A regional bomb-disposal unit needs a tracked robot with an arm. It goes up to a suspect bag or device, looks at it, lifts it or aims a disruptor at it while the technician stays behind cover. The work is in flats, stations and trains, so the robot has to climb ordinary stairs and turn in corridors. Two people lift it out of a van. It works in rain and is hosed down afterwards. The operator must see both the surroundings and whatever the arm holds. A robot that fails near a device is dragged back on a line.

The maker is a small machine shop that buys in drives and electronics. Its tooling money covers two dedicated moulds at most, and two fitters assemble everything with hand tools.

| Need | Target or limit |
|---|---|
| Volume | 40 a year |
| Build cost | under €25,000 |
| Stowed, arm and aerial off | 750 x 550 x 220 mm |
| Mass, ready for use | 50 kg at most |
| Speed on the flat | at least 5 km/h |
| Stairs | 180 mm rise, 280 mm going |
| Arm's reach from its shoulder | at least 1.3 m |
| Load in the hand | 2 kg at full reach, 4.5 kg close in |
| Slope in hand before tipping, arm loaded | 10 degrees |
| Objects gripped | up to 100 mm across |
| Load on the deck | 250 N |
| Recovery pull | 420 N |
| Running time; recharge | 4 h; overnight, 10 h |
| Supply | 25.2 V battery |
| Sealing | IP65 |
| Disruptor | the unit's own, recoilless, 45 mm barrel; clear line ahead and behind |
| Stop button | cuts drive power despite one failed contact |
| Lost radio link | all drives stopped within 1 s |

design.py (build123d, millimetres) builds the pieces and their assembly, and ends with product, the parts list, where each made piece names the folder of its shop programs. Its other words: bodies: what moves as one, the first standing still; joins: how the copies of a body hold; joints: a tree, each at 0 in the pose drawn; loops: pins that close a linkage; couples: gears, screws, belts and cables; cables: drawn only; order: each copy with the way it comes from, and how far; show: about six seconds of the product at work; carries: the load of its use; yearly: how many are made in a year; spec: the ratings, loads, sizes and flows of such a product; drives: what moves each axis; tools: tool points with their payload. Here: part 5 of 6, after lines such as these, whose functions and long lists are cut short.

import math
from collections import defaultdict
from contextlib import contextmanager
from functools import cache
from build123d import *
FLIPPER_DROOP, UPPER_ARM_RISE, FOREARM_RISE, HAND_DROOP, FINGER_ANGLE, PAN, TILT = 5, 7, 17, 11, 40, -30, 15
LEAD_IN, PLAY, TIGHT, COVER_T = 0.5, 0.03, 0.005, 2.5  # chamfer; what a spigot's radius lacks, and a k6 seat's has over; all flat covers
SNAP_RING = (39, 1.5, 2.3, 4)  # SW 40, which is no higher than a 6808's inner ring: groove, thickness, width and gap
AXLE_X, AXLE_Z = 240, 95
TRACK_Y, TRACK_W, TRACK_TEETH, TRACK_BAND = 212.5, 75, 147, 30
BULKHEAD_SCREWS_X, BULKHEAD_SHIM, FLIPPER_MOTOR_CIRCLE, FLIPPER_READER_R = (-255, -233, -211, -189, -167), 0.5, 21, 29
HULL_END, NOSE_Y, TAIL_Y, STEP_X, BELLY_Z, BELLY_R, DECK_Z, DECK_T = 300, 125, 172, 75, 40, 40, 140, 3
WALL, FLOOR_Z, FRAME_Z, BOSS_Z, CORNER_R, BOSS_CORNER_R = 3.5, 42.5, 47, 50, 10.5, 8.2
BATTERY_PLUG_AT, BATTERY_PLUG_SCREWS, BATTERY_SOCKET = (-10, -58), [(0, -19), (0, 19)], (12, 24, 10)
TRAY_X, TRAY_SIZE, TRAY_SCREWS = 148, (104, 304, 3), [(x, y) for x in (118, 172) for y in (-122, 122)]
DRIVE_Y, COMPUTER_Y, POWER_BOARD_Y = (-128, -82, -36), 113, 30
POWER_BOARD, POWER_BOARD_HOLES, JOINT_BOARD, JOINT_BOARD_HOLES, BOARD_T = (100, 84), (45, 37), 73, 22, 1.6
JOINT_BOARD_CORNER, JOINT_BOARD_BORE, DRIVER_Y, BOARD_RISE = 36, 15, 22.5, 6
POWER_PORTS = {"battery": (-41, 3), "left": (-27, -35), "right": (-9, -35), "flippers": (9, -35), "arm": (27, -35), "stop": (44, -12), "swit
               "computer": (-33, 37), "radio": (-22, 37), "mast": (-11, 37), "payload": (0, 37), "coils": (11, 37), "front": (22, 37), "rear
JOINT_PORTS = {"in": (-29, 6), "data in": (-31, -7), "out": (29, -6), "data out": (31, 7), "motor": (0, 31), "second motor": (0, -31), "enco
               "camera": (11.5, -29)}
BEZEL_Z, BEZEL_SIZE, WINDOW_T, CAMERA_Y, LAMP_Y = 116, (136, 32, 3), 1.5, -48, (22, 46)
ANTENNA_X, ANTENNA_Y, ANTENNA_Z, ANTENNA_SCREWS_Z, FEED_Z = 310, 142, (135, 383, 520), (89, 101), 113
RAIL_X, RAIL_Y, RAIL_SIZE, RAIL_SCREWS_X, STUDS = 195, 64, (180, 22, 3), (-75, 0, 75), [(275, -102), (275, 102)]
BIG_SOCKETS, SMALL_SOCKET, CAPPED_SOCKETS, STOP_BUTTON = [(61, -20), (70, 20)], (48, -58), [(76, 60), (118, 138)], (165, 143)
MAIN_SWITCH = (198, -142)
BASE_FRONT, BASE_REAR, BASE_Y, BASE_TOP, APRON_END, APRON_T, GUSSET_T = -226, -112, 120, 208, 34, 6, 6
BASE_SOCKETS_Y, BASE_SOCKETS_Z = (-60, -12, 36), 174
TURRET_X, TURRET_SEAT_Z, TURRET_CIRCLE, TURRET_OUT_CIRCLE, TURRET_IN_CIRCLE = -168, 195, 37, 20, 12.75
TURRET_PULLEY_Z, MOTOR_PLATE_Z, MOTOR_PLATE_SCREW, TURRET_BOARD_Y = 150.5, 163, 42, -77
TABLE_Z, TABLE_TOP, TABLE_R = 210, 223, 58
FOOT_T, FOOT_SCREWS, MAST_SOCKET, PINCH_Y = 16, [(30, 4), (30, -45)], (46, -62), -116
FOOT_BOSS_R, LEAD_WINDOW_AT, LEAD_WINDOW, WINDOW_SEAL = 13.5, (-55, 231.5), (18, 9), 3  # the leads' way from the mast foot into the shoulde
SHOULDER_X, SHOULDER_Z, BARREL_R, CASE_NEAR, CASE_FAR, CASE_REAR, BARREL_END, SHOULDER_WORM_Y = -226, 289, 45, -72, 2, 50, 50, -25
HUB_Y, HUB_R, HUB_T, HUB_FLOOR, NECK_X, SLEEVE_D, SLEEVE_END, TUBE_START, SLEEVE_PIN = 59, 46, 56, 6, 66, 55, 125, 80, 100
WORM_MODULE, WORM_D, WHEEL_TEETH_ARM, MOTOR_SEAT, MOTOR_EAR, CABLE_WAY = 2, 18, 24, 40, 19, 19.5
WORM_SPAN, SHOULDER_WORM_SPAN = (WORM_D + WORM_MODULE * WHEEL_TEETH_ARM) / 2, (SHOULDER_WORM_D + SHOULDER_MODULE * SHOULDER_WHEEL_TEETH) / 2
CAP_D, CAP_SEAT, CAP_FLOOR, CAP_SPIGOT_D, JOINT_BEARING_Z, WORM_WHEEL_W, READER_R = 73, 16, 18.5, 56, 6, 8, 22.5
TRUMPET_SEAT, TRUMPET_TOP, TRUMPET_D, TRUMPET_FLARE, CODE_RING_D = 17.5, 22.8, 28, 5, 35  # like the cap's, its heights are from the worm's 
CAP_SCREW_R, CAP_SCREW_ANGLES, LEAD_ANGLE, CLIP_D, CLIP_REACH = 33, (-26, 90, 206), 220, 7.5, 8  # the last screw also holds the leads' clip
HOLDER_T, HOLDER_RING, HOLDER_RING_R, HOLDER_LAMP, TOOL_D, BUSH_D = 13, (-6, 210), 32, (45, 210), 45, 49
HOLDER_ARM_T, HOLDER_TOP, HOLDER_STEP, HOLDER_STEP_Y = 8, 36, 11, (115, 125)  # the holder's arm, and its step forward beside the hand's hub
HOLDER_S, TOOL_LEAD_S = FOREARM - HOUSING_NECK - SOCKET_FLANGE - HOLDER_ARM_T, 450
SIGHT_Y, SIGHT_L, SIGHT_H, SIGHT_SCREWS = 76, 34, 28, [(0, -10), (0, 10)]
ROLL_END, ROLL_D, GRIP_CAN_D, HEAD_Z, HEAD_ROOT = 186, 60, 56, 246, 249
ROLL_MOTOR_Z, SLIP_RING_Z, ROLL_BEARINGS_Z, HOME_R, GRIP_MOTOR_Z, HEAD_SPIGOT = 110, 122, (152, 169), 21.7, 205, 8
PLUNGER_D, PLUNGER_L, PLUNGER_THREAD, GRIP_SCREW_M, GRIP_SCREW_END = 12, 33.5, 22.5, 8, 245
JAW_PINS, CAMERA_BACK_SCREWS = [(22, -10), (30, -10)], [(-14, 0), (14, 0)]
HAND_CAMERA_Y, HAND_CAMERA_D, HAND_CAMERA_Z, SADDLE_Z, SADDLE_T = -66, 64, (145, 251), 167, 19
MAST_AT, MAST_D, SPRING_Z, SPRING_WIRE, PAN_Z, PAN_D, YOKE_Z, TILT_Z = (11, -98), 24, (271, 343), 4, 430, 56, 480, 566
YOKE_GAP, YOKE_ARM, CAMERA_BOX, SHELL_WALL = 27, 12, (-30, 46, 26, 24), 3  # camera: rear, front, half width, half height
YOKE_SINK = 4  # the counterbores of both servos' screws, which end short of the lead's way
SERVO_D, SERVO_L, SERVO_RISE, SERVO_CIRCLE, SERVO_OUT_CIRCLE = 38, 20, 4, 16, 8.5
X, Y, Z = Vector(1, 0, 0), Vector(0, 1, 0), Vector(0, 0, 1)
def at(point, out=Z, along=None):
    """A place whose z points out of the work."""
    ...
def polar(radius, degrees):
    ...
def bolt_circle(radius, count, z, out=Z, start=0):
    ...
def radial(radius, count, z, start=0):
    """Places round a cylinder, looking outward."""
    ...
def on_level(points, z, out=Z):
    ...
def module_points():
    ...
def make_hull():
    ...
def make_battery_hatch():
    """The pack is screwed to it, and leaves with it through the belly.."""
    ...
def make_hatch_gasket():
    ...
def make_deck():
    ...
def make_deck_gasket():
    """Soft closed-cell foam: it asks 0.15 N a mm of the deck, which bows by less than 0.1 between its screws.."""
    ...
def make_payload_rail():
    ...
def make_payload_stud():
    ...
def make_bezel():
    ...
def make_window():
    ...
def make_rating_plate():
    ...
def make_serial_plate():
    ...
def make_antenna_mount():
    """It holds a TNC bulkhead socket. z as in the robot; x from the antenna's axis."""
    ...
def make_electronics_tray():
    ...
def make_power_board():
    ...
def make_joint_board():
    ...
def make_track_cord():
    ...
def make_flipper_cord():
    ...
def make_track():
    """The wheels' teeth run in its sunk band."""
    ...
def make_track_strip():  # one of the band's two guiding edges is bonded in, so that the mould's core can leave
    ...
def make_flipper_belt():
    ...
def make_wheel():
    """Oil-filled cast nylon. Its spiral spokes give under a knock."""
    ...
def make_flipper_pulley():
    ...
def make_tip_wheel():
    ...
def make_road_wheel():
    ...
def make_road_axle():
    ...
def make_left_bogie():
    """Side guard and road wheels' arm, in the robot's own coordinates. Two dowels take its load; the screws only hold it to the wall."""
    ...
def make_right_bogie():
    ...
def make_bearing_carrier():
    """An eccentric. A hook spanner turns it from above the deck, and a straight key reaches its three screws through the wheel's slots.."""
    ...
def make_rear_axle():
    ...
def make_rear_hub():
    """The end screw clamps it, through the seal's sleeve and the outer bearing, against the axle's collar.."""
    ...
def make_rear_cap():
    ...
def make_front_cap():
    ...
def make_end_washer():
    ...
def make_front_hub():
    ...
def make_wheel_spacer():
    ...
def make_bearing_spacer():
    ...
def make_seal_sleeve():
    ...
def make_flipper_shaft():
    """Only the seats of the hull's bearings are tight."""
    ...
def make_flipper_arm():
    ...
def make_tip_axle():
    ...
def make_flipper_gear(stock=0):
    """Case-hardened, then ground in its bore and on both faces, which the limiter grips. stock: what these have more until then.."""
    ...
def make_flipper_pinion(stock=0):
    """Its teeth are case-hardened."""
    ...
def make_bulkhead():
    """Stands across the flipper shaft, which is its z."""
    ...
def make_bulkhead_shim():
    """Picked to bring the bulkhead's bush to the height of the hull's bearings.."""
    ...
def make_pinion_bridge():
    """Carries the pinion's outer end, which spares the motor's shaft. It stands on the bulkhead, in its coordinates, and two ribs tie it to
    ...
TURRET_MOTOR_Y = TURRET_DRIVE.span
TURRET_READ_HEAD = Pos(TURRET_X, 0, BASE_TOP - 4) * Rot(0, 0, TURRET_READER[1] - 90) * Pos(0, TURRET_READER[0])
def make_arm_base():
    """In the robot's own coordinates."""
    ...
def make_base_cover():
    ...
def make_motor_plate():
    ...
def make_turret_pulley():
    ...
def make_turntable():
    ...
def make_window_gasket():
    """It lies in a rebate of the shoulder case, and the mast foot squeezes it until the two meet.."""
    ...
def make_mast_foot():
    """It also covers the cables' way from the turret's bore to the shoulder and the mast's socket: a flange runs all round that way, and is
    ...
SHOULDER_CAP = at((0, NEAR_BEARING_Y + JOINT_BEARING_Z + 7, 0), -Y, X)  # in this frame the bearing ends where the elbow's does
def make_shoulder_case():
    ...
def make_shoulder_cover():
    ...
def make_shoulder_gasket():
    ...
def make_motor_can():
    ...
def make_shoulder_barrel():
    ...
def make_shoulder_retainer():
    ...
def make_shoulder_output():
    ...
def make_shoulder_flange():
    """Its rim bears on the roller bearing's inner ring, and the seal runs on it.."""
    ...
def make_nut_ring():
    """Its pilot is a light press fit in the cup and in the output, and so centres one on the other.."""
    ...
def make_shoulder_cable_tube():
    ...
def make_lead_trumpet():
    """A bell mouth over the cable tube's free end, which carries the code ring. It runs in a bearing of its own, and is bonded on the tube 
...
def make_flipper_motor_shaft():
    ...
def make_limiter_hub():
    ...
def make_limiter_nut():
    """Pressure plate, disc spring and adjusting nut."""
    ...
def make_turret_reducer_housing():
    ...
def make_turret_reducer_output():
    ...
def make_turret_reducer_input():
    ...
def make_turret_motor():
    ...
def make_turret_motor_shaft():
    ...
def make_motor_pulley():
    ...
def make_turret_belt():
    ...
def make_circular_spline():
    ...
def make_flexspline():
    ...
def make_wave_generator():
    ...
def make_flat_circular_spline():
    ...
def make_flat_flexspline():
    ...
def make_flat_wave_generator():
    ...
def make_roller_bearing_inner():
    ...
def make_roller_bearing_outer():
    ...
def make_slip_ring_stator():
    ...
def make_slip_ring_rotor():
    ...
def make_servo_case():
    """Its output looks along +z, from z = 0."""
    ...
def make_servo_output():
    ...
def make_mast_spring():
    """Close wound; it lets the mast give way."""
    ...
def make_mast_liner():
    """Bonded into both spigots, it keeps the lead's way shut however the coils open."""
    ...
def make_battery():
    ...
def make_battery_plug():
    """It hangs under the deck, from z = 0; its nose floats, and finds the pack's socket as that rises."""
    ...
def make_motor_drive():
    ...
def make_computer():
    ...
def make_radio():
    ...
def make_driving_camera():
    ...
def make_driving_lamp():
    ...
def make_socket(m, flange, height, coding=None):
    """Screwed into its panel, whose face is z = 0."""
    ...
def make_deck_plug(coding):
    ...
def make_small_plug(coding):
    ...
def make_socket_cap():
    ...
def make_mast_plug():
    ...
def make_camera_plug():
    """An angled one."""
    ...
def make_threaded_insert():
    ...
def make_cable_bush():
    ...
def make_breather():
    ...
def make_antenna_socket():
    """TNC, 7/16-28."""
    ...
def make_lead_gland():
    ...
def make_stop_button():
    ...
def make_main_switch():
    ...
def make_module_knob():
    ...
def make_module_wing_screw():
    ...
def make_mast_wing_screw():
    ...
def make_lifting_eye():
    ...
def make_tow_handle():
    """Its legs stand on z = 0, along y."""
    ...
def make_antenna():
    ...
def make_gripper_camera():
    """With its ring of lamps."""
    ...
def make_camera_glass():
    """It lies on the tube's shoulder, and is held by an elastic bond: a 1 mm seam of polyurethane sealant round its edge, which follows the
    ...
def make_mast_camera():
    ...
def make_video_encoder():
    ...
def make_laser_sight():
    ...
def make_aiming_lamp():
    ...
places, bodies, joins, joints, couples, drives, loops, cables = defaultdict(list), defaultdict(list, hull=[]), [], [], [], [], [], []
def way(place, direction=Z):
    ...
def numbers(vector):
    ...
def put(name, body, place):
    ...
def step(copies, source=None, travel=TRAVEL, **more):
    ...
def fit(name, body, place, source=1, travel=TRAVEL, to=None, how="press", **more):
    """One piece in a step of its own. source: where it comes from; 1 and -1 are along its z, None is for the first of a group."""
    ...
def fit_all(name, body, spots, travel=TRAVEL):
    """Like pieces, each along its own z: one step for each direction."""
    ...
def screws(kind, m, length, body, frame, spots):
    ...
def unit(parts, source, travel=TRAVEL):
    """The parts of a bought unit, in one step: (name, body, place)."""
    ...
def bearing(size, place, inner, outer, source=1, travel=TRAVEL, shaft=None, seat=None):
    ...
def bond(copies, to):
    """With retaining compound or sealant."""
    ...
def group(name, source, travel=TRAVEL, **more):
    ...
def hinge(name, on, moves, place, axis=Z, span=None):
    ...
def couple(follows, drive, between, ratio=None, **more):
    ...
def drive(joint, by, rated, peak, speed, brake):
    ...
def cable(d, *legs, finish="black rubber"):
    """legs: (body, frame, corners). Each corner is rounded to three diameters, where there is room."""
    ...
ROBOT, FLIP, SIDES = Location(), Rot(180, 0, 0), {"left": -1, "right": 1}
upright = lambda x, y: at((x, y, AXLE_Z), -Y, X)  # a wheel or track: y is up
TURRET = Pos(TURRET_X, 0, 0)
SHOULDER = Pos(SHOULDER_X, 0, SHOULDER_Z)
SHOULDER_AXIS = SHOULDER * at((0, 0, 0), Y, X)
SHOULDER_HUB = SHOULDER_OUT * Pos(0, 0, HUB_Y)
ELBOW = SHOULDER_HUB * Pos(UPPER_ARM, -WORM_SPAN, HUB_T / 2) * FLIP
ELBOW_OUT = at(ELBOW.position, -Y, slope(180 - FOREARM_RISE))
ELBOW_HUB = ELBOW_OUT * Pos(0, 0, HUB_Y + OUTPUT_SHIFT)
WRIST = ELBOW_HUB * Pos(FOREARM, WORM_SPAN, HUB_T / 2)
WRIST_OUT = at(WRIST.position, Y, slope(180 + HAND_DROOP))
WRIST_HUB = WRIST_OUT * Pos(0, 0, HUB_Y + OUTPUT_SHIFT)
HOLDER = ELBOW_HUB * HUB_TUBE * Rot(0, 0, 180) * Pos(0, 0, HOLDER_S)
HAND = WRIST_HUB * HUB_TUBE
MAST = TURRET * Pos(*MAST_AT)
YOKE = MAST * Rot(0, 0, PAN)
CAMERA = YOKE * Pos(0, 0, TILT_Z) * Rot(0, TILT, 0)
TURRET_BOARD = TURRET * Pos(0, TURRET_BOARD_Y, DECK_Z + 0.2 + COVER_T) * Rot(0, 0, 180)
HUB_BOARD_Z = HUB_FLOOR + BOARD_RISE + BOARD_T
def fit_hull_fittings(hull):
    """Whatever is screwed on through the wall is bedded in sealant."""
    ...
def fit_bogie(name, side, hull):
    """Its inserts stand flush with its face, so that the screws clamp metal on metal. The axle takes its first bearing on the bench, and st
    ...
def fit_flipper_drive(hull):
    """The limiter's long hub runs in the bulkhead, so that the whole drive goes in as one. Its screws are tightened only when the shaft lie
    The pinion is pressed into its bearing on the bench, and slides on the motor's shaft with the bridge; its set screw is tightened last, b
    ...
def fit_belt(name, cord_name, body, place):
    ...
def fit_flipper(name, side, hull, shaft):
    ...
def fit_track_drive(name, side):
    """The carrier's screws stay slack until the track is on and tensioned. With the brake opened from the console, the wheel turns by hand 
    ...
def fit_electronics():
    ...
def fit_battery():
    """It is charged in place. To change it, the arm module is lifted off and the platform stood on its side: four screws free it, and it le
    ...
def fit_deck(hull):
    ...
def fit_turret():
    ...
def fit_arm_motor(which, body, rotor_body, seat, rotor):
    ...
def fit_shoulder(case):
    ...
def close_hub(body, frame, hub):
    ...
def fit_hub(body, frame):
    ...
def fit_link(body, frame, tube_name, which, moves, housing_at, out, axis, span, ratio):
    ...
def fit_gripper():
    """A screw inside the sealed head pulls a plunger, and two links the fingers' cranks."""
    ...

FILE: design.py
def fit_hand():
    seat, camera = HAND * at((0, 0, ROLL_MOTOR_Z), -Z, X), HAND * Pos(0, HAND_CAMERA_Y)
    back = camera * at((0, 0, HAND_CAMERA_Z[0]), -Z, X)
    with group("hand", None, path=[numbers(way(WRIST_HUB) * 20), numbers(way(HOLDER) * 150)]):
        hub = fit_hub("hand", WRIST_HUB)
        with group("roll joint", way(HAND), 100):
            housing = fit("Roll housing", "hand", HAND, None)
            fit("Home switch", "hand", HAND * HOME_SWITCH, to=housing, how="glue")
            with group("gripper camera", way(HAND)):
                tube = fit("Camera tube", "hand", camera, None)
                fit("Camera glass", "hand", camera * Pos(0, 0, HAND_CAMERA_Z[1] - 4), to=tube, how="glue")
                fit("Gripper camera", "hand", camera * Pos(0, 0, HAND_CAMERA_Z[1] - 99), -1, 110, to=tube, how="glue")
                screws("Button", 2.5, 4, "hand", camera, [CAMERA_TUBE_SCREW])
                fit("Camera back", "hand", back)
                screws("Button", 2.5, 8, "hand", back, bolt_circle(29, 6, COVER_T))
                screws("Button", 2.5, 4, "hand", back, on_level(CAMERA_BACK_SCREWS, COVER_T))
                fit("Mast socket", "hand", back * Pos(0, 0, COVER_T))
                fit("Camera plug", "hand", back * Pos(0, 0, COVER_T + 3) * Rot(0, 0, -60))
                fit("Camera saddle", "hand", HAND, way(HAND, Y))
                screws("Countersunk", 3, 10, "hand", HAND, [at((0, -ROLL_D / 2 - 0.3, z), Y) for z in SADDLE_SCREWS_Z])
            screws("Set", 4, 4, "hand", HAND, SADDLE_LOCKS)
            with group("gripper can", way(HAND)):
                can = fit("Gripper can", "gripper", HAND, None)
                fit("Home magnet", "gripper", HAND * HOME_MAGNET * Pos(0, 0, -1.2), to=can, how="glue")
                fit("Lip seal 45x55x7", "hand", HAND * Pos(0, 0, ROLL_SEAL_Z), -1, to=housing)
                bearing("6808", HAND * Pos(0, 0, ROLL_BEARINGS_Z[1]), "gripper", "hand", -1, shaft=can, seat=housing)
                fit("Roll spacer", "hand", HAND, -1)
                bearing("6808", HAND * Pos(0, 0, ROLL_BEARINGS_Z[0]), "gripper", "hand", -1, shaft=can, seat=housing)
                fit("Circlip 40", "gripper", HAND * Pos(0, 0, ROLL_BEARINGS_Z[0] - SNAP_RING[1]), -1, to=can, how="snap")
                ring_at = HAND * Pos(0, 0, SLIP_RING_Z)
                stator, rotor = unit([("Slip ring stator", "hand", ring_at), ("Slip ring rotor", "gripper", ring_at)], -way(HAND))
                joins.extend([[stator, housing, "glue"], [rotor, can, "glue"]])
            screws("Button", 3, 8, "hand", HAND, radial(ROLL_D / 2, 3, ROLL_LOCK_Z, 90))
            motor = fit_arm_motor("Roll", "hand", "gripper", seat, seat)
            fit("Roll o ring", "hand", HAND * Pos(0, 0, ROLL_O_RING_Z), None, in_place="opened")
            with group("gripper", way(HAND)):
                fit_gripper()
            screws("Button", 3, 8, "gripper", HAND, radial(GRIP_CAN_D / 2, 4, HEAD_LOCK_Z, 45))
        screws("Button", 4, 4, "hand", HAND, SLEEVE_PINS[:3])
        fit("Lead gland", "hand", HAND * SLEEVE_PINS[3])
    close_hub("hand", WRIST_HUB, hub)
    hinge("gripper roll", "hand", "gripper", HAND * Pos(0, 0, ROLL_LOCK_Z))
    drive("gripper roll", motor, 4, 6, 60, False)


def fit_mast():
    """The servos are sealed at their outputs; the tilt servo's face and both lids are bedded in sealant, and the lead is potted in its bush."""
    pan_at = MAST * Pos(0, 0, YOKE_Z - SERVO_RISE)
    side, wide = CAMERA * at((0, -CAMERA_BOX[2], 0), -Y, X), CAMERA_BOX[2]
    tilt_at, horn_at = side * Pos(0, 0, -SHELL_WALL), YOKE * at((0, SERVO_RISE - YOKE_GAP, TILT_Z), -Y, X)
    with group("mast", Z):
        stub = fit("Mast stub", "turret", MAST, None)
        fit("Cable bush", "turret", MAST * at((MAST_D / 2 - 4, 0, MAST_LEAD_Z), X), to=stub, how="glue")
        liner = fit("Mast liner", "turret", MAST * Pos(0, 0, SPRING_Z[0]), to=stub, how="glue")
        fit("Mast spring", "turret", MAST * Pos(0, 0, SPRING_Z[0]))
        tube = fit("Mast tube", "turret", MAST, to=liner, how="glue")
        with group("pan drive", Z):
            housing = fit("Pan housing", "turret", MAST, None, to=tube, how="glue")
            fit("Pan o ring", "turret", MAST * Pos(0, 0, PAN_O_RING_Z), None, in_place="opened")
            pan = unit([("Servo case", "turret", pan_at), ("Servo output", "yoke", pan_at * Rot(0, 0, PAN))], Z)
            screws("Cap", 3, 25, "turret", MAST, bolt_circle(SERVO_CIRCLE, 4, PAN_SERVO_Z - 20, -Z))
        lid = MAST * at((0, PAN_BOX[1][0], 0), -Y, X)
        encoder = fit("Video encoder", "turret", lid * Pos(33, PAN_Z + 28, -8))
        bond([encoder, housing], fit("Pan lid", "turret", lid))
        fit_all("Tapping screw", "turret", [*(lid * p for p in on_level(PAN_BOX_SCREWS, COVER_T)), MAST * PAN_END_SCREW])
        fit("Yoke", "yoke", YOKE)
        screws("Cap", 3, 30, "yoke", YOKE, bolt_circle(SERVO_OUT_CIRCLE, 4, YOKE_FLOOR - YOKE_SINK, start=45))
        with group("mast camera", Z):
            shell = fit("Camera shell", "camera", CAMERA, None)
            for x, z in CAMERA_LID_SCREWS:
                fit("Threaded insert", "camera", CAMERA * at((x, wide - COVER_T - 9.5, z), Y), to=shell, how="glue")
            lens = put("Mast camera", "camera", CAMERA * at((CAMERA_BOX[1], 0, -3), X, Y))
            step([lens], path=[numbers(way(CAMERA, X) * -7), numbers(way(CAMERA, Y) * 60)])
            joins.append([lens, shell, "glue"])
            tilt = unit([("Servo case", "camera", tilt_at), ("Servo output", "yoke", horn_at)], way(CAMERA, Y))
            bond(tilt[:1], shell)
            screws("Countersunk", 3, 8, "camera", side, bolt_circle(SERVO_CIRCLE, 4, 0))
            lid = CAMERA * at((0, wide - COVER_T, 0), Y, X) * FLIP * Pos(0, 0, -COVER_T)
            fit("Camera lid", "camera", lid, -1, to=shell, how="glue")
            screws("Countersunk", 3, 10, "camera", CAMERA, [at((x, wide, z), Y) for x, z in CAMERA_LID_SCREWS])
        screws("Cap", 3, 12, "yoke", horn_at, bolt_circle(SERVO_OUT_CIRCLE, 4, SERVO_RISE + YOKE_ARM - YOKE_SINK, start=45))
        fit("Dowel 6x20", "yoke", YOKE * at((0, YOKE_OUT - 20, TILT_Z), Y), to="Yoke-1", how="glue")
    fit("Mast wing screw", "turret", TURRET * at((34, PINCH_Y, TABLE_TOP + FOOT_T / 2), X, Y))
    joins.append([stub, "Mast foot-1", "clamp"])
    socket = TURRET * Pos(*MAST_SOCKET, TABLE_TOP + FOOT_T)
    fit("Mast socket", "turret", socket)
    fit("Mast plug", "turret", socket * Pos(0, 0, 3))
    hinge("pan", "turret", "yoke", pan_at, span=[-180, 180])
    hinge("tilt", "yoke", "camera", tilt_at, span=[TILT - 45, TILT + 90])
    drive("pan", pan, 1, 1.8, 60, False)
    drive("tilt", tilt, 1, 1.8, 45, False)


def assemble():
    hull = fit("Hull", "hull", ROBOT, None)
    fit_hull_fittings(hull)
    road = {name: fit_bogie(name, side, hull) for name, side in SIDES.items()}
    shaft = fit_flipper_drive(hull)
    for name, side in SIDES.items():
        front, rear = fit_flipper(name, side, hull, shaft), fit_track_drive(name, side)
        with group(f"{name} track", None, in_place="wound"):  # endless: it goes on with the rear wheel, the eccentric turned forward
            track = fit_belt("Track", "Track cord", "hull", upright(-AXLE_X, side * TRACK_Y))
            fit("Track strip", "hull", upright(-AXLE_X, side * TRACK_Y), -1, to=track, how="glue")
        couple(f"{name} front wheel", f"{name} track", [front, rear], belt=track)
        couple(f"{name} road wheels", f"{name} track", [road[name], rear], belt=track)
    fit_electronics()
    fit_deck(hull)
    fit_battery()
    with group("arm module", Z):
        fit_shoulder(fit_turret())
    fit_all("Module knob", "hull", on_level(module_points()[2:4], DECK_Z + APRON_T))
    fit_all("Module wing screw", "hull", [Pos(x, y, DECK_Z + APRON_T) for x, y in module_points()[4:]])
    step([put(name, "hull", at((BASE_REAR + 3, y, BASE_SOCKETS_Z), X)) for name, y in zip(("Small plug", "Power plug", "Data plug"), BASE_SOCKETS_Y)], path=[[70, 0, 0], [0, 0, 200]])
    fit("Small plug", "hull", Pos(*SMALL_SOCKET, DECK_Z + 16), travel=200)
    for name, point in zip(("Deck plug", "Deck data plug"), BIG_SOCKETS):
        fit(name, "hull", Pos(*point, DECK_Z + 12), travel=200)
    motor = fit_link("upper arm", SHOULDER_HUB, "Upper arm tube", "Elbow", "forearm", ELBOW, ELBOW_OUT, Y, [10 - UPPER_ARM_RISE - FOREARM_RISE, 180 - UPPER_ARM_RISE - FOREARM_RISE], 100)
    drive("elbow", motor, 55, 75, 20, True)  # the set bears 75 N m on average and 110 at peak; the worm wheel's teeth see 35 N
    motor = fit_link("forearm", ELBOW_HUB, "Forearm tube", "Wrist", "hand", WRIST, WRIST_OUT, -Y, [-100 - FOREARM_RISE - HAND_DROOP, 100 - FOREARM_RISE - HAND_DROOP], 100)
    drive("wrist", motor, 38, 57, 15, True)  # the same set as the elbow's
    fit_hand()
    fit_mast()
    fit("Antenna", "hull", Pos(ANTENNA_X, ANTENNA_Y, ANTENNA_Z[0]))


# ---------------------------------------------------------------- cables
def port(ports, name, level, rise):
    """A lead's first corners: out of a board's socket, whose foot is at level, up to rise."""
    return [(*ports[name], level), (*ports[name], rise)]

def wire_hull():
    level, drive_top, computer_top, socket_z = BOSS_Z + 5 + BOARD_RISE + BOARD_T, BOSS_Z + 27, BOSS_Z + 31, DECK_Z - 10
    ports = {name: (TRAY_X + x, POWER_BOARD_Y + y) for name, (x, y) in POWER_PORTS.items()}
    lead = lambda d, *corners, **more: cable(d, ("hull", ROBOT, corners), **more)
    power = lambda name, rise: port(ports, name, level, rise)
    onto = lambda x, y, rise, z: [(x, y, rise), (x, y, z)]
    off = lambda *spot: onto(*spot)[::-1]
    left, right, flippers = DRIVE_Y
    lead(6, *power("battery", 94), (100, -22, 94), (92, -66, 112), (BATTERY_PLUG_AT[0] + BATTERY_SOCKET[0] / 2 + 2, -66, 112), finish="red rubber")
    for name, y in zip(("left", "right", "flippers"), DRIVE_Y):
        lead(5, *power(name, 98), *onto(ports[name][0], y, 98, drive_top), finish="red rubber")
    lead(6, *off(178, left, 120, drive_top), (200, -30, 120), (228, -17, 107))
    lead(6, *off(170, right, 127, drive_top), (200, 17, 127), (229, 17, 108))
    lead(6, *off(116, flippers, 122, drive_top), (70, -82, 122), (-160, -87, 122), (-178, -87, 105.5))
    lead(2, *off(130, flippers - 10, 127, drive_top), (20, -38, 127), (-212, 30, 127), (-230, 38, AXLE_Z + FLIPPER_READER_R))
    lead(3, *off(186, 84, 108, computer_top), *onto(180, flippers + 8, 108, drive_top), finish="violet rubber")
    for near, far in ((flippers, right), (right, left)):
        lead(3, *off(164, near - 12, 90, drive_top), *onto(164, far + 12, 90, drive_top), finish="violet rubber")
    lead(2, *power("enable", 86), *onto(182, flippers + 16, 86, drive_top), finish="yellow rubber")
    lead(3, *power("computer", 94), *onto(109, 86, 94, computer_top), finish="red rubber")
    lead(2, *power("coils", 94), *onto(ports["coils"][0], 81, 94, computer_top), finish="yellow rubber")
    lead(3, *power("radio", 89), (126, 88, 89), finish="red rubber")
    lead(3, *off(109, 122, 110, computer_top), *onto(130, 122, 110, computer_top + 16))
    lead(3, (183, 130, 90), (198, 130, 90), (204, 136, 131), (262, ANTENNA_Y - 3, 131), (282, ANTENNA_Y, FEED_Z), (ANTENNA_X + 1, ANTENNA_Y, FEED_Z), (ANTENNA_X + 1, ANTENNA_Y, ANTENNA_Z[0] - 10))
    lead(4, *power("switch", 96), *onto(*MAIN_SWITCH, 96, DECK_Z - 30), finish="red rubber")
    lead(3, *power("stop", 102), (170, 110, 116), (STOP_BUTTON[0], STOP_BUTTON[1] - 7, 116), finish="yellow rubber")
    lead(3, *off(109, 104, 112, computer_top), (60, 80, 112), (-150, 14, 112), (-172, 14, 130), (-250, 14, 130), (-287, 12, BEZEL_Z), (-287, -CAMERA_Y - 11, BEZEL_Z))
    lead(3, *off(186, 100, 116, computer_top), (205, -3, BEZEL_Z), (287, -3, BEZEL_Z), (287, CAMERA_Y + 11, BEZEL_Z))
    lead(2.5, *power("front", 118), (90, 4, 118), (-150, -2, 118), (-172, -4, 130), (-240, -LAMP_Y[0], 130), (-268, -LAMP_Y[0], BEZEL_Z), (14 - HULL_END, -LAMP_Y[0], BEZEL_Z))
    lead(2.5, *power("rear", 111), (208, 5, 111), (278, 5, 111), (290, LAMP_Y[0] - 8, BEZEL_Z))
    for end in (-1, 1):
        lead(2.5, (end * 290, end * (LAMP_Y[0] + 8), BEZEL_Z), (end * 290, end * (LAMP_Y[1] - 8), BEZEL_Z))
    lead(5, *power("arm", 112), *onto(*BIG_SOCKETS[0], 112, socket_z), finish="red rubber")
    lead(4, *off(109, 94, 116, computer_top), *onto(*BIG_SOCKETS[1], 116, socket_z))
    for name, socket, rise in (("mast", SMALL_SOCKET, 115), ("payload", CAPPED_SOCKETS[0], 119), ("charge", CAPPED_SOCKETS[1], 118)):
        lead(3, *power(name, rise), *onto(*socket, rise, socket_z))
    lead(2, *off(109, 112, 123, computer_top), (84, 30, 123), (SMALL_SOCKET[0] + 4, SMALL_SOCKET[1] + 2, 123), (SMALL_SOCKET[0] + 4, SMALL_SOCKET[1] + 2, socket_z))
    for (x, y), (to_x, to_y, to_z) in zip(CAPPED_SOCKETS, ((RAIL_X + RAIL_SCREWS_X[0], RAIL_Y, DECK_Z + RAIL_SIZE[2]), (81, 146, DECK_Z))):  # the caps' lanyards
        lead(1.5, (x, y, DECK_Z + 21), (x, y, DECK_Z + 28), ((x + to_x) / 2, (y + to_y) / 2, DECK_Z + 28), (to_x, to_y, to_z + 9), (to_x, to_y, to_z), finish="stainless steel")
    plug_end = BASE_REAR + 39
    for d, (x, y), top, arch, to in ((8, BIG_SOCKETS[0], 212, 258, 1), (8, BIG_SOCKETS[1], 212, 262, 2), (6, SMALL_SOCKET, 192, 220, 0)):  # the arm module's three leads
        lead(d, (x, y, top), (x, y, arch + d), (x - 50, (y + BASE_SOCKETS_Y[to]) / 2, arch - 4 * d - 4), (-30, BASE_SOCKETS_Y[to], BASE_SOCKETS_Z), (plug_end, BASE_SOCKETS_Y[to], BASE_SOCKETS_Z))


def hub_port(name, rise):
    return port(JOINT_PORTS, name, HUB_BOARD_Z, rise)


TRUNK = ((4, "", (1.9, -0.6), 42), (3, "data ", (-0.9, 2.2), 35))  # power and data: thickness, sockets, place in a hollow shaft, and height of the turn in a hub


def into_hub(body, hub, frame, kind, place, rise):
    """The last legs of a trunk lead: out of the hollow shaft, at its place in frame, and down to the board."""
    point = (hub.inverse() * frame * Pos(place)).position
    return body, hub, [(point.X, point.Y, rise), *hub_port(f"{kind}in", rise)[::-1]]


def wire_turret():
    ports = {name: (-x, TURRET_BOARD_Y - y) for name, (x, y) in JOINT_PORTS.items()}
    board = lambda name, rise: port(ports, name, TURRET_BOARD.position.Z + BOARD_RISE + BOARD_T, rise)
    window_y, upper, lower = LEAD_WINDOW_AT[0], LEAD_WINDOW_AT[1] + 1.3, LEAD_WINDOW_AT[1] - 2.6  # the leads lie in two layers in the mast foot
    under, inner, case = DECK_Z + 6.5, BASE_REAR - TURRET_X - 9, SHOULDER_X + CASE_REAR - TURRET_X
    mast_y, power_y, data_y = BASE_SOCKETS_Y
    cable(5, ("hull", TURRET, [(inner, power_y - 8, BASE_SOCKETS_Z), (38, -46, BASE_SOCKETS_Z + 6), *board("in", BASE_SOCKETS_Z + 6)[::-1]]), finish="red rubber")
    cable(3, ("hull", TURRET, [(inner, data_y, BASE_SOCKETS_Z - 8), (42, 20, 156), (42, -36, 156), (42, -50, 166), *board("data in", 166)[::-1]]))
    cable(3, ("hull", TURRET, [*board("second motor", 163), (-24, -44, 163), (-40, -28, 178), (-42, 30, 178), (-14.8, TURRET_MOTOR_Y - 14.8, 178)]))
    cable(3, ("hull", TURRET_READ_HEAD, [(0, 2.5, 0), (0, 2.5, -31)]), ("hull", TURRET, board("second encoder", 173)[::-1]))
    cable(3, ("hull", TURRET, [(inner - 1, mast_y, BASE_SOCKETS_Z), (34, mast_y + 4, BASE_SOCKETS_Z), (34, -42, under), (4.5, 2, under), (4.5, 2, 170)]),
          ("turret", TURRET, [(4.5, 2, upper - 2), (13.8, -22, upper - 2), (13.8, MAST_SOCKET[1], upper - 2), (MAST_SOCKET[0] - 6, MAST_SOCKET[1], upper - 2)]))
    to_the_case = lambda x, y, lane, side, z: ("turret", TURRET, [(x, y, z), (lane, -26, z), (lane, window_y + side, z), (case - 14, window_y + side, z)])
    for (d, kind, place, rise), (x, y), first, z in zip(TRUNK, ((0, 4.5), (-4.3, 2)), ([(-30, -42, 176), (-24, -34, under)], [(-40, -60, 166), (-40, -38, 166), (-32, -26, under)]), (upper, lower)):
        cable(d, ("hull", TURRET, [*board(f"{kind}out", first[0][2]), *first, (x, y, under), (x, y, 170)]), to_the_case(x, y, 9.5, -3, z),
              ("turret", SHOULDER_AXIS, [(place[0], SHOULDER_Z - z, -63), (*place, -64), (*place, -30)]), into_hub("upper arm", SHOULDER_HUB, SHOULDER_AXIS, kind, place, rise))
    cable(4, ("hull", TURRET, [*board("motor", 184), (-12, -44, 184), (-10, -36, under), (-1, -1.8, under), (-1, -1.8, 170)]), to_the_case(-1, -1.8, 4, 2.5, upper),
          ("turret", SHOULDER, [(8, -57, upper - SHOULDER_Z), (8, -57, -SHOULDER_WORM_SPAN), (34, SHOULDER_WORM_Y - CABLE_WAY, -SHOULDER_WORM_SPAN), (139, SHOULDER_WORM_Y - CABLE_WAY, -SHOULDER_WORM_SPAN), (146, SHOULDER_WORM_Y - 13, -SHOULDER_WORM_SPAN)]))
    cable(2, ("hull", TURRET, [*board("encoder", 170), (10, -42, 170), (8, -36, under), (3, -3, under), (3, -3, 170)]), to_the_case(3, -3, 4, 2.5, lower),
          ("turret", SHOULDER, [(26, -49, lower - SHOULDER_Z), (28, -58, -30), (28, -58, READER_R - 2), (10, SHOULDER_CAP.position.Y - CAP_FLOOR - 2, READER_R)]))


def wire_link(body, hub, which, housing, side, moves, next_hub):
    """side: where the housing's side cap is. The trunk is held in a clip, clears the code ring, and turns into the trumpet."""
    rear, way_y, in_clip, top = -MOTOR_SEAT - ARM_MOTORS[which], -WORM_SPAN, CAP_FLOOR + 1 + CLIP_D / 2, TRUMPET_TOP + 3
    beside = lambda y, z: [(rear - 40, way_y + y, side * z), (-MOTOR_SEAT, way_y + y, side * z)]
    for (d, kind, place, rise), across, y in zip(TRUNK, (-4, 5), (-3, 3)):
        inward = [Vector(*place, side * z) + Vector(polar(r, LEAD_ANGLE)) for r, z in ((38, in_clip), (27, in_clip), (19, top), (0, top), (0, 0))]
        cable(d, (body, hub, [*hub_port(f"{kind}out", 27), (90, across, HUB_T / 2)]), (body, housing, [*beside(y, 19), *inward]), into_hub(moves, next_hub, housing, kind, place, rise))
    cable(4 if which == "Elbow" else 3, (body, hub, [*hub_port("motor", 38), (38, 10, 38), (90, 0, HUB_T / 2 + 8)]), (body, housing, [(rear - 40, way_y, 0), (rear, way_y, 0)]))
    cable(2, (body, hub, [*hub_port("encoder", 24), (44, 15, 24), (90, 11, HUB_T / 2)]), (body, housing, [*beside(8, 18), (-36, -12, side * 24), (-24, 16, side * 24), (-10, READER_R, side * (CAP_FLOOR + 2))]))


def wire_tool_holder():
    """One lead goes inside the forearm and along the holder's back to the sight, and on to the lamp; neither crosses the disruptor's bore."""
    out, back = TOOL_LEAD_S - HOLDER_S, HOLDER_STEP - 4
    cable(3, ("forearm", ELBOW_HUB, [*hub_port("second motor", 36), (38, -12, 36), (90, -11, HUB_T / 2)]),
          ("forearm", HOLDER, [(0, 8, out - 60), (0, 8, out), (0, 38, out), (0, 38, -6), (HOLDER_TOP + 8, SIGHT_Y - 38, -6), (HOLDER_TOP + 8, SIGHT_Y - 19, -6)]))
    cable(2, ("forearm", HOLDER, [(HOLDER_TOP + 5, SIGHT_Y + 19, 0), (*HOLDER_LAMP, back - 8), (*HOLDER_LAMP, back)]))


def wire_hand():
    rear, gland = ROLL_MOTOR_Z - ARM_MOTORS["Roll"], lambda r, z=SLEEVE_PIN: (*polar(r, -45), z)
    plug_z = HAND_CAMERA_Z[0] - 18.5
    cable(3, ("hand", WRIST_HUB, [*hub_port("motor", 30), (20, 4, 30), (rear, 4, HUB_T / 2)]))
    cable(3, ("hand", WRIST_HUB, [*hub_port("second motor", 46), (26, 0, 46.5)]), ("hand", HAND, [(0, 18.5, rear - 6), (0, 18.5, 82), (0, 19, ROLL_MOTOR_Z + 2), (0, 15, SLIP_RING_Z)]))
    cable(2.5, ("gripper", HAND, [(0, 8, CAN_FLOOR - 1), (0, 8, CAN_FLOOR + 5), (0, 4, GRIP_MOTOR_Z - ARM_MOTORS["Grip"])]))
    cable(2, ("hand", WRIST_HUB, [*hub_port("encoder", 23), (30, 17, 23)]), ("hand", HAND, [(17, -8, rear - 4), (14, -12, 72), (0, -HOME_R + 2, ROLL_MOTOR_Z - 14), (0, -HOME_R, ROLL_MOTOR_Z - 4), (0, -HOME_R, HOME_SWITCH.position.Z - 12)]))
    cable(2, ("hand", WRIST_HUB, [*hub_port("camera", 26), (26, 13, 26)]), ("hand", HAND, [gland(18.5, rear + 7), gland(17.5), gland(49), (31, -37, 118), (17, -36.6, plug_z), (11, -47, plug_z)]))
    cable(2, ("hand", HAND, [(0, HAND_CAMERA_Y, HAND_CAMERA_Z[0] + 7.5), (0, HAND_CAMERA_Y, HAND_CAMERA_Z[1] - 77)]))


def wire_mast():
    x, y, plug_top, box = MAST_SOCKET[0] - MAST_AT[0], MAST_SOCKET[1] - MAST_AT[1], TABLE_TOP + FOOT_T + 41, PAN_BOX[1][0] + 8
    cable(3, ("turret", MAST, [(x, y, plug_top), (x, y, plug_top + 22), (x - 4, 6, plug_top + 22), (x - 6, 0, MAST_LEAD_Z), (-2.5, 0, MAST_LEAD_Z), (-3, 3, PAN_Z + 19.5), (19, box, PAN_Z + 19.5)]))
    for z in (PAN_Z + 31, PAN_Z + 34):  # the pan servo's supply and its bus
        cable(2, ("turret", MAST, [(24, box, z), (14, -12.8, z)]))
    cable(2.5, ("turret", MAST, [(19.5, box, PAN_Z + 22.6), (0, 0, PAN_Z + 22.6), (0, 0, PAN_Z + 36)]), ("yoke", YOKE, YOKE_WAY[1:]), ("camera", CAMERA, [(0, 9, 0), (CAMERA_BOX[1] - 21, 9, -3)]))
    for z in (-10, -7):  # the tilt servo's
        cable(2, ("camera", CAMERA, [(CAMERA_BOX[1] - 21, 6, z), (8, 6, z), (8, SERVO_L - CAMERA_BOX[2] + SHELL_WALL, z)]))


def wire():
    wire_hull()
    wire_turret()
    wire_link("upper arm", SHOULDER_HUB, "Elbow", ELBOW, -1, "forearm", ELBOW_HUB)
    wire_link("forearm", ELBOW_HUB, "Wrist", WRIST, 1, "hand", WRIST_HUB)
    wire_tool_holder()
    wire_hand()
    wire_mast()


def copies(name, shape):
    return [place * shape for place in places[name]]


if __name__ == "__main__":
    assemble()
    wire()
    assembly = Compound(children=[
        *copies("Hull", make_hull()),  # Hull
        *copies("Driving camera", make_driving_camera()),  # Driving camera
        *copies("Driving lamp", make_driving_lamp()),  # Driving lamp
        *copies("Window", make_window()),  # Window
        *copies("Bezel", make_bezel()),  # Bezel
        *copies("Tow handle", make_tow_handle()),  # Tow handle
        *copies("Cable bush", make_cable_bush()),  # Cable bush
        *copies("Antenna mount", make_antenna_mount()),  # Antenna mount
        *copies("Antenna socket", make_antenna_socket()),  # Antenna socket
        *copies("Breather", make_breather()),  # Breather
        *copies("Rating plate", make_rating_plate()),  # Rating plate
        *copies("Serial plate", make_serial_plate()),  # Serial plate
        *copies("Left bogie", make_left_bogie()),  # Left bogie
        *copies("Road axle", make_road_axle()),  # Road axle
        *copies("Road wheel", make_road_wheel()),  # Road wheel
        *copies("Bogie insert", make_bogie_insert()),  # Bogie insert
        *copies("Bogie o ring", make_bogie_o_ring()),  # Bogie o ring
        *copies("Right bogie", make_right_bogie()),  # Right bogie
        *copies("Bulkhead shim", make_bulkhead_shim()),  # Bulkhead shim
        *copies("Bulkhead", make_bulkhead()),  # Bulkhead
        *copies("Bulkhead bush", make_bulkhead_bush()),  # Bulkhead bush
        *copies("Flipper motor", make_flipper_motor()),  # Flipper motor
        *copies("Flipper motor shaft", make_flipper_motor_shaft()),  # Flipper motor shaft
        *copies("Limiter hub", make_limiter_hub()),  # Limiter hub
        *copies("Flipper gear", make_flipper_gear()),  # Flipper gear
        *copies("Limiter nut", make_limiter_nut()),  # Limiter nut
        *copies("Encoder ring", make_encoder_ring()),  # Encoder ring
        *copies("Flipper pinion", make_flipper_pinion()),  # Flipper pinion
        *copies("Pinion bridge", make_pinion_bridge()),  # Pinion bridge
        *copies("Read head", make_read_head()),  # Read head
        *copies("Flipper shaft", make_flipper_shaft()),  # Flipper shaft
        *copies("Seal sleeve", make_seal_sleeve()),  # Seal sleeve
        *copies("Flipper arm", make_flipper_arm()),  # Flipper arm
        *copies("Tip axle", make_tip_axle()),  # Tip axle
        *copies("Tip wheel", make_tip_wheel()),  # Tip wheel
        *copies("Shim ring", make_shim_ring()),  # Shim ring
        *copies("Front hub", make_front_hub()),  # Front hub
        *copies("Bearing spacer", make_bearing_spacer()),  # Bearing spacer
        *copies("Flipper pulley", make_flipper_pulley()),  # Flipper pulley
        *copies("Wheel spacer", make_wheel_spacer()),  # Wheel spacer
        *copies("End washer", make_end_washer()),  # End washer
        *copies("Flipper cord", make_flipper_cord()),  # Flipper cord
        *copies("Flipper belt", make_flipper_belt()),  # Flipper belt
        *copies("Wheel", make_wheel()),  # Wheel
        *copies("Front cap", make_front_cap()),  # Front cap
        *copies("Bearing carrier", make_bearing_carrier()),  # Bearing carrier
        *copies("Rear axle", make_rear_axle()),  # Rear axle
        *copies("Track motor", make_track_motor()),  # Track motor
        *copies("Track motor output", make_track_motor_output()),  # Track motor output
        *copies("Bonded seal ring", make_bonded_seal_ring()),  # Bonded seal ring
        *copies("Bonded seal lip", make_bonded_seal_lip()),  # Bonded seal lip
        *copies("Carrier o ring", make_carrier_o_ring()),  # Carrier o ring
        *copies("Rear hub", make_rear_hub()),  # Rear hub
        *copies("Rear cap", make_rear_cap()),  # Rear cap
        *copies("Track cord", make_track_cord()),  # Track cord
        *copies("Track", make_track()),  # Track
        *copies("Track strip", make_track_strip()),  # Track strip
        *copies("Electronics tray", make_electronics_tray()),  # Electronics tray
        *copies("Motor drive", make_motor_drive()),  # Motor drive
        *copies("Computer", make_computer()),  # Computer
        *copies("Radio", make_radio()),  # Radio
        *copies("Power board", make_power_board()),  # Power board
        *copies("Deck gasket", make_deck_gasket()),  # Deck gasket
        *copies("Deck", make_deck()),  # Deck
        *copies("Payload rail", make_payload_rail()),  # Payload rail
        *copies("Payload stud", make_payload_stud()),  # Payload stud
        *copies("Main switch", make_main_switch()),  # Main switch
        *copies("Deck socket", make_socket(20, 32, 12, "power")),  # Deck socket
        *copies("Deck data socket", make_socket(20, 32, 12, "data")),  # Deck data socket
        *copies("Tall socket", make_socket(16, 24, 16, "mast")),  # Tall socket
        *copies("Small socket", make_socket(16, 22, 3, "mast")),  # Small socket
        *copies("Power socket", make_socket(16, 22, 3, "power")),  # Power socket
        *copies("Data socket", make_socket(16, 22, 3, "data")),  # Data socket
        *copies("Payload socket", make_socket(16, 22, 3, "payload")),  # Payload socket
        *copies("Charge socket", make_socket(16, 22, 3, "charge")),  # Charge socket
        *copies("Battery plug", make_battery_plug()),  # Battery plug
        *copies("Stop button", make_stop_button()),  # Stop button
        *copies("Lifting eye", make_lifting_eye()),  # Lifting eye
        *copies("Socket cap", make_socket_cap()),  # Socket cap
        *copies("Battery hatch", make_battery_hatch()),  # Battery hatch
        *copies("Hatch gasket", make_hatch_gasket()),  # Hatch gasket
        *copies("Battery", make_battery()),  # Battery
        *copies("Arm base", make_arm_base()),  # Arm base
        *copies("Turret reducer housing", make_turret_reducer_housing()),  # Turret reducer housing
        *copies("Turret reducer output", make_turret_reducer_output()),  # Turret reducer output
        *copies("Turret reducer input", make_turret_reducer_input()),  # Turret reducer input
        *copies("Turret pulley", make_turret_pulley()),  # Turret pulley
        *copies("Motor plate", make_motor_plate()),  # Motor plate
        *copies("Turret motor", make_turret_motor()),  # Turret motor
        *copies("Turret motor shaft", make_turret_motor_shaft()),  # Turret motor shaft
        *copies("Motor pulley", make_motor_pulley()),  # Motor pulley
        *copies("Turret belt", make_turret_belt()),  # Turret belt
        *copies("Base cover", make_base_cover()),  # Base cover
        *copies("Gap pad", make_gap_pad()),  # Gap pad
        *copies("Joint board", make_joint_board()),  # Joint board
        *copies("Turntable", make_turntable()),  # Turntable
        *copies("Turret cable tube", make_turret_cable_tube()),  # Turret cable tube
        *copies("Shoulder case", make_shoulder_case()),  # Shoulder case
        *copies("Turret encoder ring", make_turret_encoder_ring()),  # Turret encoder ring
        *copies("Window gasket", make_window_gasket()),  # Window gasket
        *copies("Mast foot", make_mast_foot()),  # Mast foot
        *copies("Input shaft", make_input_shaft()),  # Input shaft
        *copies("Shoulder worm wheel", make_shoulder_worm_wheel()),  # Shoulder worm wheel
        *copies("Shoulder encoder cap", make_shoulder_encoder_cap()),  # Shoulder encoder cap
        *copies("Shoulder worm", make_shoulder_worm()),  # Shoulder worm
        *copies("Worm shim", make_worm_shim()),  # Worm shim
        *copies("Shoulder motor", make_arm_motor("Shoulder")),  # Shoulder motor
        *copies("Shoulder motor shaft", make_worm_motor_shaft()),  # Shoulder motor shaft
        *copies("Motor can", make_motor_can()),  # Motor can
        *copies("Circular spline", make_circular_spline()),  # Circular spline
        *copies("Wave generator", make_wave_generator()),  # Wave generator
        *copies("Flexspline", make_flexspline()),  # Flexspline
        *copies("Nut ring", make_nut_ring()),  # Nut ring
        *copies("Shoulder cable tube", make_shoulder_cable_tube()),  # Shoulder cable tube
        *copies("Shoulder barrel", make_shoulder_barrel()),  # Shoulder barrel
        *copies("Shoulder output", make_shoulder_output()),  # Shoulder output
        *copies("Roller bearing inner", make_roller_bearing_inner()),  # Roller bearing inner
        *copies("Roller bearing outer", make_roller_bearing_outer()),  # Roller bearing outer
        *copies("Shoulder flange", make_shoulder_flange()),  # Shoulder flange
        *copies("Shoulder retainer", make_shoulder_retainer()),  # Shoulder retainer
        *copies("Lead trumpet", make_lead_trumpet()),  # Lead trumpet
        *copies("Small encoder ring", make_small_encoder_ring()),  # Small encoder ring
        *copies("Shoulder gasket", make_shoulder_gasket()),  # Shoulder gasket
        *copies("Shoulder cover", make_shoulder_cover()),  # Shoulder cover
        *copies("Module knob", make_module_knob()),  # Module knob
        *copies("Module wing screw", make_module_wing_screw()),  # Module wing screw
        *copies("Small plug", make_small_plug("mast")),  # Small plug
        *copies("Power plug", make_small_plug("power")),  # Power plug
        *copies("Data plug", make_small_plug("data")),  # Data plug
        *copies("Deck plug", make_deck_plug("power")),  # Deck plug
        *copies("Deck data plug", make_deck_plug("data")),  # Deck data plug
        *copies("Link hub", make_link_hub()),  # Link hub
        *copies("Upper arm tube", make_upper_arm_tube()),  # Upper arm tube
        *copies("Tube socket", make_tube_socket()),  # Tube socket
        *copies("Worm housing", make_worm_housing()),  # Worm housing
        *copies("Joint shaft", make_joint_shaft()),  # Joint shaft
        *copies("Worm wheel", make_worm_wheel()),  # Worm wheel
        *copies("Encoder cap", make_encoder_cap()),  # Encoder cap
        *copies("Lead clip", make_lead_clip()),  # Lead clip
        *copies("Elbow circular spline", make_flat_circular_spline()),  # Elbow circular spline
        *copies("Elbow wave generator", make_flat_wave_generator()),  # Elbow wave generator
        *copies("Elbow flexspline", make_flat_flexspline()),  # Elbow flexspline
        *copies("Joint cable tube", make_joint_cable_tube()),  # Joint cable tube
        *copies("Output cap", make_output_cap()),  # Output cap
        *copies("Joint retainer", make_joint_retainer()),  # Joint retainer
        *copies("Side gasket", make_side_gasket()),  # Side gasket
        *copies("Side cap", make_side_cap()),  # Side cap
        *copies("Worm", make_worm()),  # Worm
        *copies("Elbow motor", make_arm_motor("Elbow")),  # Elbow motor
        *copies("Elbow motor shaft", make_worm_motor_shaft()),  # Elbow motor shaft
        *copies("Standoff", make_standoff()),  # Standoff
        *copies("Hub gasket", make_hub_gasket()),  # Hub gasket
        *copies("Hub cover", make_hub_cover()),  # Hub cover
        *copies("Forearm tube", make_forearm_tube()),  # Forearm tube
        *copies("Tool holder", make_tool_holder()),  # Tool holder
        *copies("Tool bush", make_tool_bush()),  # Tool bush
        *copies("Aiming lamp", make_aiming_lamp()),  # Aiming lamp
        *copies("Laser sight", make_laser_sight()),  # Laser sight
        *copies("Wrist housing", make_wrist_housing()),  # Wrist housing
        *copies("Wrist circular spline", make_flat_circular_spline()),  # Wrist circular spline
        *copies("Wrist wave generator", make_flat_wave_generator()),  # Wrist wave generator
        *copies("Wrist flexspline", make_flat_flexspline()),  # Wrist flexspline
        *copies("Wrist motor", make_arm_motor("Wrist")),  # Wrist motor
        *copies("Wrist motor shaft", make_worm_motor_shaft()),  # Wrist motor shaft
        *copies("Roll housing", make_roll_housing()),  # Roll housing
        *copies("Home switch", make_home_switch()),  # Home switch
        *copies("Camera tube", make_camera_tube()),  # Camera tube
        *copies("Camera glass", make_camera_glass()),  # Camera glass
        *copies("Gripper camera", make_gripper_camera()),  # Gripper camera
        *copies("Camera back", make_camera_back()),  # Camera back
        *copies("Mast socket", make_socket(12, 15, 3)),  # Mast socket
        *copies("Camera plug", make_camera_plug()),  # Camera plug
        *copies("Camera saddle", make_camera_saddle()),  # Camera saddle
        *copies("Gripper can", make_gripper_can()),  # Gripper can
        *copies("Home magnet", make_home_magnet()),  # Home magnet
        *copies("Roll spacer", make_roll_spacer()),  # Roll spacer
        *copies("Slip ring stator", make_slip_ring_stator()),  # Slip ring stator
        *copies("Slip ring rotor", make_slip_ring_rotor()),  # Slip ring rotor
        *copies("Roll motor", make_arm_motor("Roll")),  # Roll motor
        *copies("Roll motor shaft", make_gear_motor_shaft()),  # Roll motor shaft
        *copies("Roll o ring", make_roll_o_ring()),  # Roll o ring
        *copies("Gripper head", make_gripper_head()),  # Gripper head
        *copies("Rod seal", make_lip_seal(PLUNGER_D, 22)),  # Rod seal
        *copies("Plunger", make_plunger()),  # Plunger
        *copies("Jaw", make_jaw()),  # Jaw
        *copies("Jaw pad", make_jaw_pad()),  # Jaw pad

        *copies("Drive bar", make_drive_bar()),  # Drive bar
        *copies("Pull link", make_pull_link()),  # Pull link
        *copies("Guide link", make_guide_link()),  # Guide link
        *copies("Grip screw", make_grip_screw()),  # Grip screw
        *copies("Grip motor", make_arm_motor("Grip")),  # Grip motor
        *copies("Grip motor shaft", make_gear_motor_shaft()),  # Grip motor shaft
        *copies("Lead gland", make_lead_gland()),  # Lead gland
        *copies("Mast stub", make_mast_stub()),  # Mast stub
        *copies("Mast liner", make_mast_liner()),  # Mast liner
        *copies("Mast spring", make_mast_spring()),  # Mast spring
        *copies("Mast tube", make_mast_tube()),  # Mast tube
        *copies("Pan housing", make_pan_housing()),  # Pan housing
        *copies("Pan o ring", make_pan_o_ring()),  # Pan o ring
        *copies("Servo case", make_servo_case()),  # Servo case
        *copies("Servo output", make_servo_output()),  # Servo output
        *copies("Video encoder", make_video_encoder()),  # Video encoder
        *copies("Pan lid", make_pan_lid()),  # Pan lid
        *copies("Tapping screw", make_tapping_screw()),  # Tapping screw
        *copies("Yoke", make_yoke()),  # Yoke
        *copies("Camera shell", make_camera_shell()),  # Camera shell
        *copies("Threaded insert", make_threaded_insert()),  # Threaded insert
        *copies("Mast camera", make_mast_camera()),  # Mast camera
        *copies("Camera lid", make_camera_lid()),  # Camera lid
        *copies("Mast wing screw", make_mast_wing_screw()),  # Mast wing screw
        *copies("Mast plug", make_mast_plug()),  # Mast plug
        *copies("Antenna", make_antenna()),  # Antenna
        *copies("Bearing 6000 inner", make_inner_ring("6000")),  # Bearing 6000 inner
        *copies("Bearing 6000 outer", make_outer_ring("6000")),  # Bearing 6000 outer
        *copies("Bearing 6004 inner", make_inner_ring("6004")),  # Bearing 6004 inner
        *copies("Bearing 6004 outer", make_outer_ring("6004")),  # Bearing 6004 outer
        *copies("Bearing 6704 inner", make_inner_ring("6704")),  # Bearing 6704 inner
        *copies("Bearing 6704 outer", make_outer_ring("6704")),  # Bearing 6704 outer
        *copies("Bearing 6800 inner", make_inner_ring("6800")),  # Bearing 6800 inner
        *copies("Bearing 6800 outer", make_outer_ring("6800")),  # Bearing 6800 outer
        *copies("Bearing 6804 inner", make_inner_ring("6804")),  # Bearing 6804 inner
        *copies("Bearing 6804 outer", make_outer_ring("6804")),  # Bearing 6804 outer
        *copies("Bearing 6808 inner", make_inner_ring("6808")),  # Bearing 6808 inner
        *copies("Bearing 6808 outer", make_outer_ring("6808")),  # Bearing 6808 outer
        *copies("Bearing 6904 inner", make_inner_ring("6904")),  # Bearing 6904 inner
        *copies("Bearing 6904 outer", make_outer_ring("6904")),  # Bearing 6904 outer
        *copies("Bearing 7000 inner", make_inner_ring("7000")),  # Bearing 7000 inner
        *copies("Bearing 7000 outer", make_outer_ring("7000")),  # Bearing 7000 outer
        *copies("Bearing 71803 inner", make_inner_ring("71803")),  # Bearing 71803 inner
        *copies("Bearing 71803 outer", make_outer_ring("71803")),  # Bearing 71803 outer
        *copies("Board spacer 6", make_board_spacer(6)),  # Board spacer 6
        *copies("Button screw M2.5x4", make_button_screw(2.5, 4)),  # Button screw M2.5x4
        *copies("Button screw M2.5x8", make_button_screw(2.5, 8)),  # Button screw M2.5x8
        *copies("Button screw M3x16", make_button_screw(3, 16)),  # Button screw M3x16
        *copies("Button screw M3x4", make_button_screw(3, 4)),  # Button screw M3x4
        *copies("Button screw M3x8", make_button_screw(3, 8)),  # Button screw M3x8
        *copies("Button screw M4x10", make_button_screw(4, 10)),  # Button screw M4x10
        *copies("Button screw M4x12", make_button_screw(4, 12)),  # Button screw M4x12
        *copies("Button screw M4x3", make_button_screw(4, 3)),  # Button screw M4x3
        *copies("Button screw M4x4", make_button_screw(4, 4)),  # Button screw M4x4
        *copies("Button screw M5x10", make_button_screw(5, 10)),  # Button screw M5x10
        *copies("Button screw M6x10", make_button_screw(6, 10)),  # Button screw M6x10
        *copies("Button screw M6x12", make_button_screw(6, 12)),  # Button screw M6x12
        *copies("Button screw M6x16", make_button_screw(6, 16)),  # Button screw M6x16
        *copies("Cap screw M2.5x8", make_cap_screw(2.5, 8)),  # Cap screw M2.5x8
        *copies("Cap screw M3x10", make_cap_screw(3, 10)),  # Cap screw M3x10
        *copies("Cap screw M3x12", make_cap_screw(3, 12)),  # Cap screw M3x12
        *copies("Cap screw M3x16", make_cap_screw(3, 16)),  # Cap screw M3x16
        *copies("Cap screw M3x25", make_cap_screw(3, 25)),  # Cap screw M3x25
        *copies("Cap screw M3x30", make_cap_screw(3, 30)),  # Cap screw M3x30
        *copies("Cap screw M3x40", make_cap_screw(3, 40)),  # Cap screw M3x40
        *copies("Cap screw M3x6", make_cap_screw(3, 6)),  # Cap screw M3x6
        *copies("Cap screw M3x8", make_cap_screw(3, 8)),  # Cap screw M3x8
        *copies("Cap screw M4x10", make_cap_screw(4, 10)),  # Cap screw M4x10
        *copies("Cap screw M4x12", make_cap_screw(4, 12)),  # Cap screw M4x12
        *copies("Cap screw M4x20", make_cap_screw(4, 20)),  # Cap screw M4x20
        *copies("Cap screw M4x40", make_cap_screw(4, 40)),  # Cap screw M4x40
        *copies("Cap screw M4x60", make_cap_screw(4, 60)),  # Cap screw M4x60
        *copies("Cap screw M5x12", make_cap_screw(5, 12)),  # Cap screw M5x12
        *copies("Cap screw M5x16", make_cap_screw(5, 16)),  # Cap screw M5x16
        *copies("Cap screw M5x20", make_cap_screw(5, 20)),  # Cap screw M5x20
        *copies("Cap screw M5x40", make_cap_screw(5, 40)),  # Cap screw M5x40
        *copies("Cap screw M5x50", make_cap_screw(5, 50)),  # Cap screw M5x50
        *copies("Circlip 19", make_circlip(19)),  # Circlip 19
        *copies("Circlip 40", make_snap_ring()),  # Circlip 40
        *copies("Countersunk screw M3x10", make_countersunk_screw(3, 10)),  # Countersunk screw M3x10
        *copies("Countersunk screw M3x16", make_countersunk_screw(3, 16)),  # Countersunk screw M3x16
        *copies("Countersunk screw M3x8", make_countersunk_screw(3, 8)),  # Countersunk screw M3x8
        *copies("Countersunk screw M4x10", make_countersunk_screw(4, 10)),  # Countersunk screw M4x10
        *copies("Countersunk screw M4x12", make_countersunk_screw(4, 12)),  # Countersunk screw M4x12
        *copies("Countersunk screw M4x16", make_countersunk_screw(4, 16)),  # Countersunk screw M4x16
        *copies("Countersunk screw M4x8", make_countersunk_screw(4, 8)),  # Countersunk screw M4x8
        *copies("Countersunk screw M5x20", make_countersunk_screw(5, 20)),  # Countersunk screw M5x20
        *copies("Dowel 3x14", make_dowel(3, 14)),  # Dowel 3x14
        *copies("Dowel 3x8", make_dowel(3, 8)),  # Dowel 3x8
        *copies("Dowel 4x14", make_dowel(4, 14)),  # Dowel 4x14
        *copies("Dowel 4x24", make_dowel(4, 24)),  # Dowel 4x24
        *copies("Dowel 4x40", make_dowel(4, 40)),  # Dowel 4x40
        *copies("Dowel 6x20", make_dowel(6, 20)),  # Dowel 6x20
        *copies("Dowel 8x20", make_dowel(8, 20)),  # Dowel 8x20
        *copies("Dowel 8x30", make_dowel(8, 30)),  # Dowel 8x30
        *copies("Key 4x4x25", make_key(4, 25)),  # Key 4x4x25
        *copies("Key 6x6x18", make_key(6, 18)),  # Key 6x6x18
        *copies("Key 6x6x32", make_key(6, 32)),  # Key 6x6x32
        *copies("Key 8x7x32", make_key(8, 32)),  # Key 8x7x32
        *copies("Lip seal 25x35x7", make_lip_seal(25, 35)),  # Lip seal 25x35x7
        *copies("Lip seal 25x42x7", make_lip_seal(25, 42)),  # Lip seal 25x42x7
        *copies("Lip seal 45x55x7", make_lip_seal(45, 55)),  # Lip seal 45x55x7
        *copies("Nut M3", make_nut(3)),  # Nut M3
        *copies("Nut M4", make_nut(4)),  # Nut M4
        *copies("Set screw M3x4", make_set_screw(3, 4)),  # Set screw M3x4
        *copies("Set screw M4x20", make_set_screw(4, 20)),  # Set screw M4x20
        *copies("Set screw M4x4", make_set_screw(4, 4)),  # Set screw M4x4
        *copies("Set screw M4x6", make_set_screw(4, 6)),  # Set screw M4x6
        *copies("Set screw M5x6", make_set_screw(5, 6)),  # Set screw M5x6
        *copies("Washer M5", make_washer(5)),  # Washer M5
        *copies("Washer M6", make_washer(6)),  # Washer M6
    ])


BLACK, BARE, STEEL, NYLON, TAN, DARK = "#17181b satin anodised aluminium", "aluminium", "stainless steel", "#1b1b1c plastic", "#d9b27c rubber", "#2a2b2e plastic"
MADE = {
    ("aluminium 6061-T6", BLACK): [
        "Hull", "Antenna mount", "Bearing carrier", "Rear hub", "Front hub", "Arm base", "Base cover", "Turntable", "Mast foot", "Shoulder case",
        "Shoulder cover", "Shoulder barrel", "Shoulder retainer", "Link hub", "Hub cover", "Upper arm tube", "Forearm tube", "Worm housing", "Wrist housing", "Tube socket", "Output cap",
        "Joint retainer", "Side cap", "Tool holder", "Battery hatch",
        "Roll housing", "Gripper head", "Jaw", "Camera saddle", "Camera back", "Mast stub", "Mast tube"],
    ("aluminium 6061-T6", BARE): ["Deck", "Payload rail", "Payload stud", "Rating plate", "Serial plate", "Electronics tray", "Bulkhead", "Bulkhead shim", "Pinion bridge", "Bearing spacer", "Motor plate", "Turret pulley", "Encoder cap",
                                  "Shoulder encoder cap", "Roll spacer", "Tool bush"],
    ("aluminium 6061-T6", "#55564f satin anodised aluminium"): ["Lead trumpet"],
    ("aluminium 6061-T6", "#8d8f88 satin anodised aluminium"): ["Bezel", "Rear cap", "Front cap"],
    ("aluminium 7075-T6", BARE): ["Flipper shaft", "Rear axle", "Shoulder output", "Shoulder flange", "Nut ring"],
    ("aluminium 7075-T6", BLACK): ["Flipper arm", "Gripper can", "Drive bar", "Guide link", "Pull link"],
    ("stainless steel 303", STEEL): ["Road axle", "Tip axle", "End washer", "Seal sleeve", "Grip screw"],
    ("stainless steel 304", STEEL): ["Shoulder cable tube", "Joint cable tube"],
    ("alloy steel 42CrMo4", "steel"): ["Input shaft", "Joint shaft"],
    ("case-hardening steel 16MnCr5", "steel"): ["Flipper gear", "Flipper pinion"],
    ("phosphor bronze", "bronze"): ["Plunger"],
    ("PA6", NYLON): ["Wheel", "Flipper pulley", "Motor can", "Camera tube"],
    ("acetal (POM)", NYLON): ["Road wheel", "Tip wheel", "Left bogie", "Right bogie", "Wheel spacer", "Turret cable tube"],
    ("PA12", "#1b1b1c paint"): ["Pan housing", "Pan lid", "Yoke", "Camera shell", "Camera lid"],
    ("PC", "clear"): ["Window"],
    ("rubber", TAN): ["Track", "Track strip", "Flipper belt"],
    ("rubber EPDM", "black rubber"): ["Shoulder gasket", "Hub gasket", "Side gasket", "Jaw pad"],
    ("foam", "black rubber"): ["Deck gasket", "Hatch gasket", "Window gasket"],  # closed-cell EPDM
    ("FR4", "green plastic"): ["Power board", "Joint board"],
}
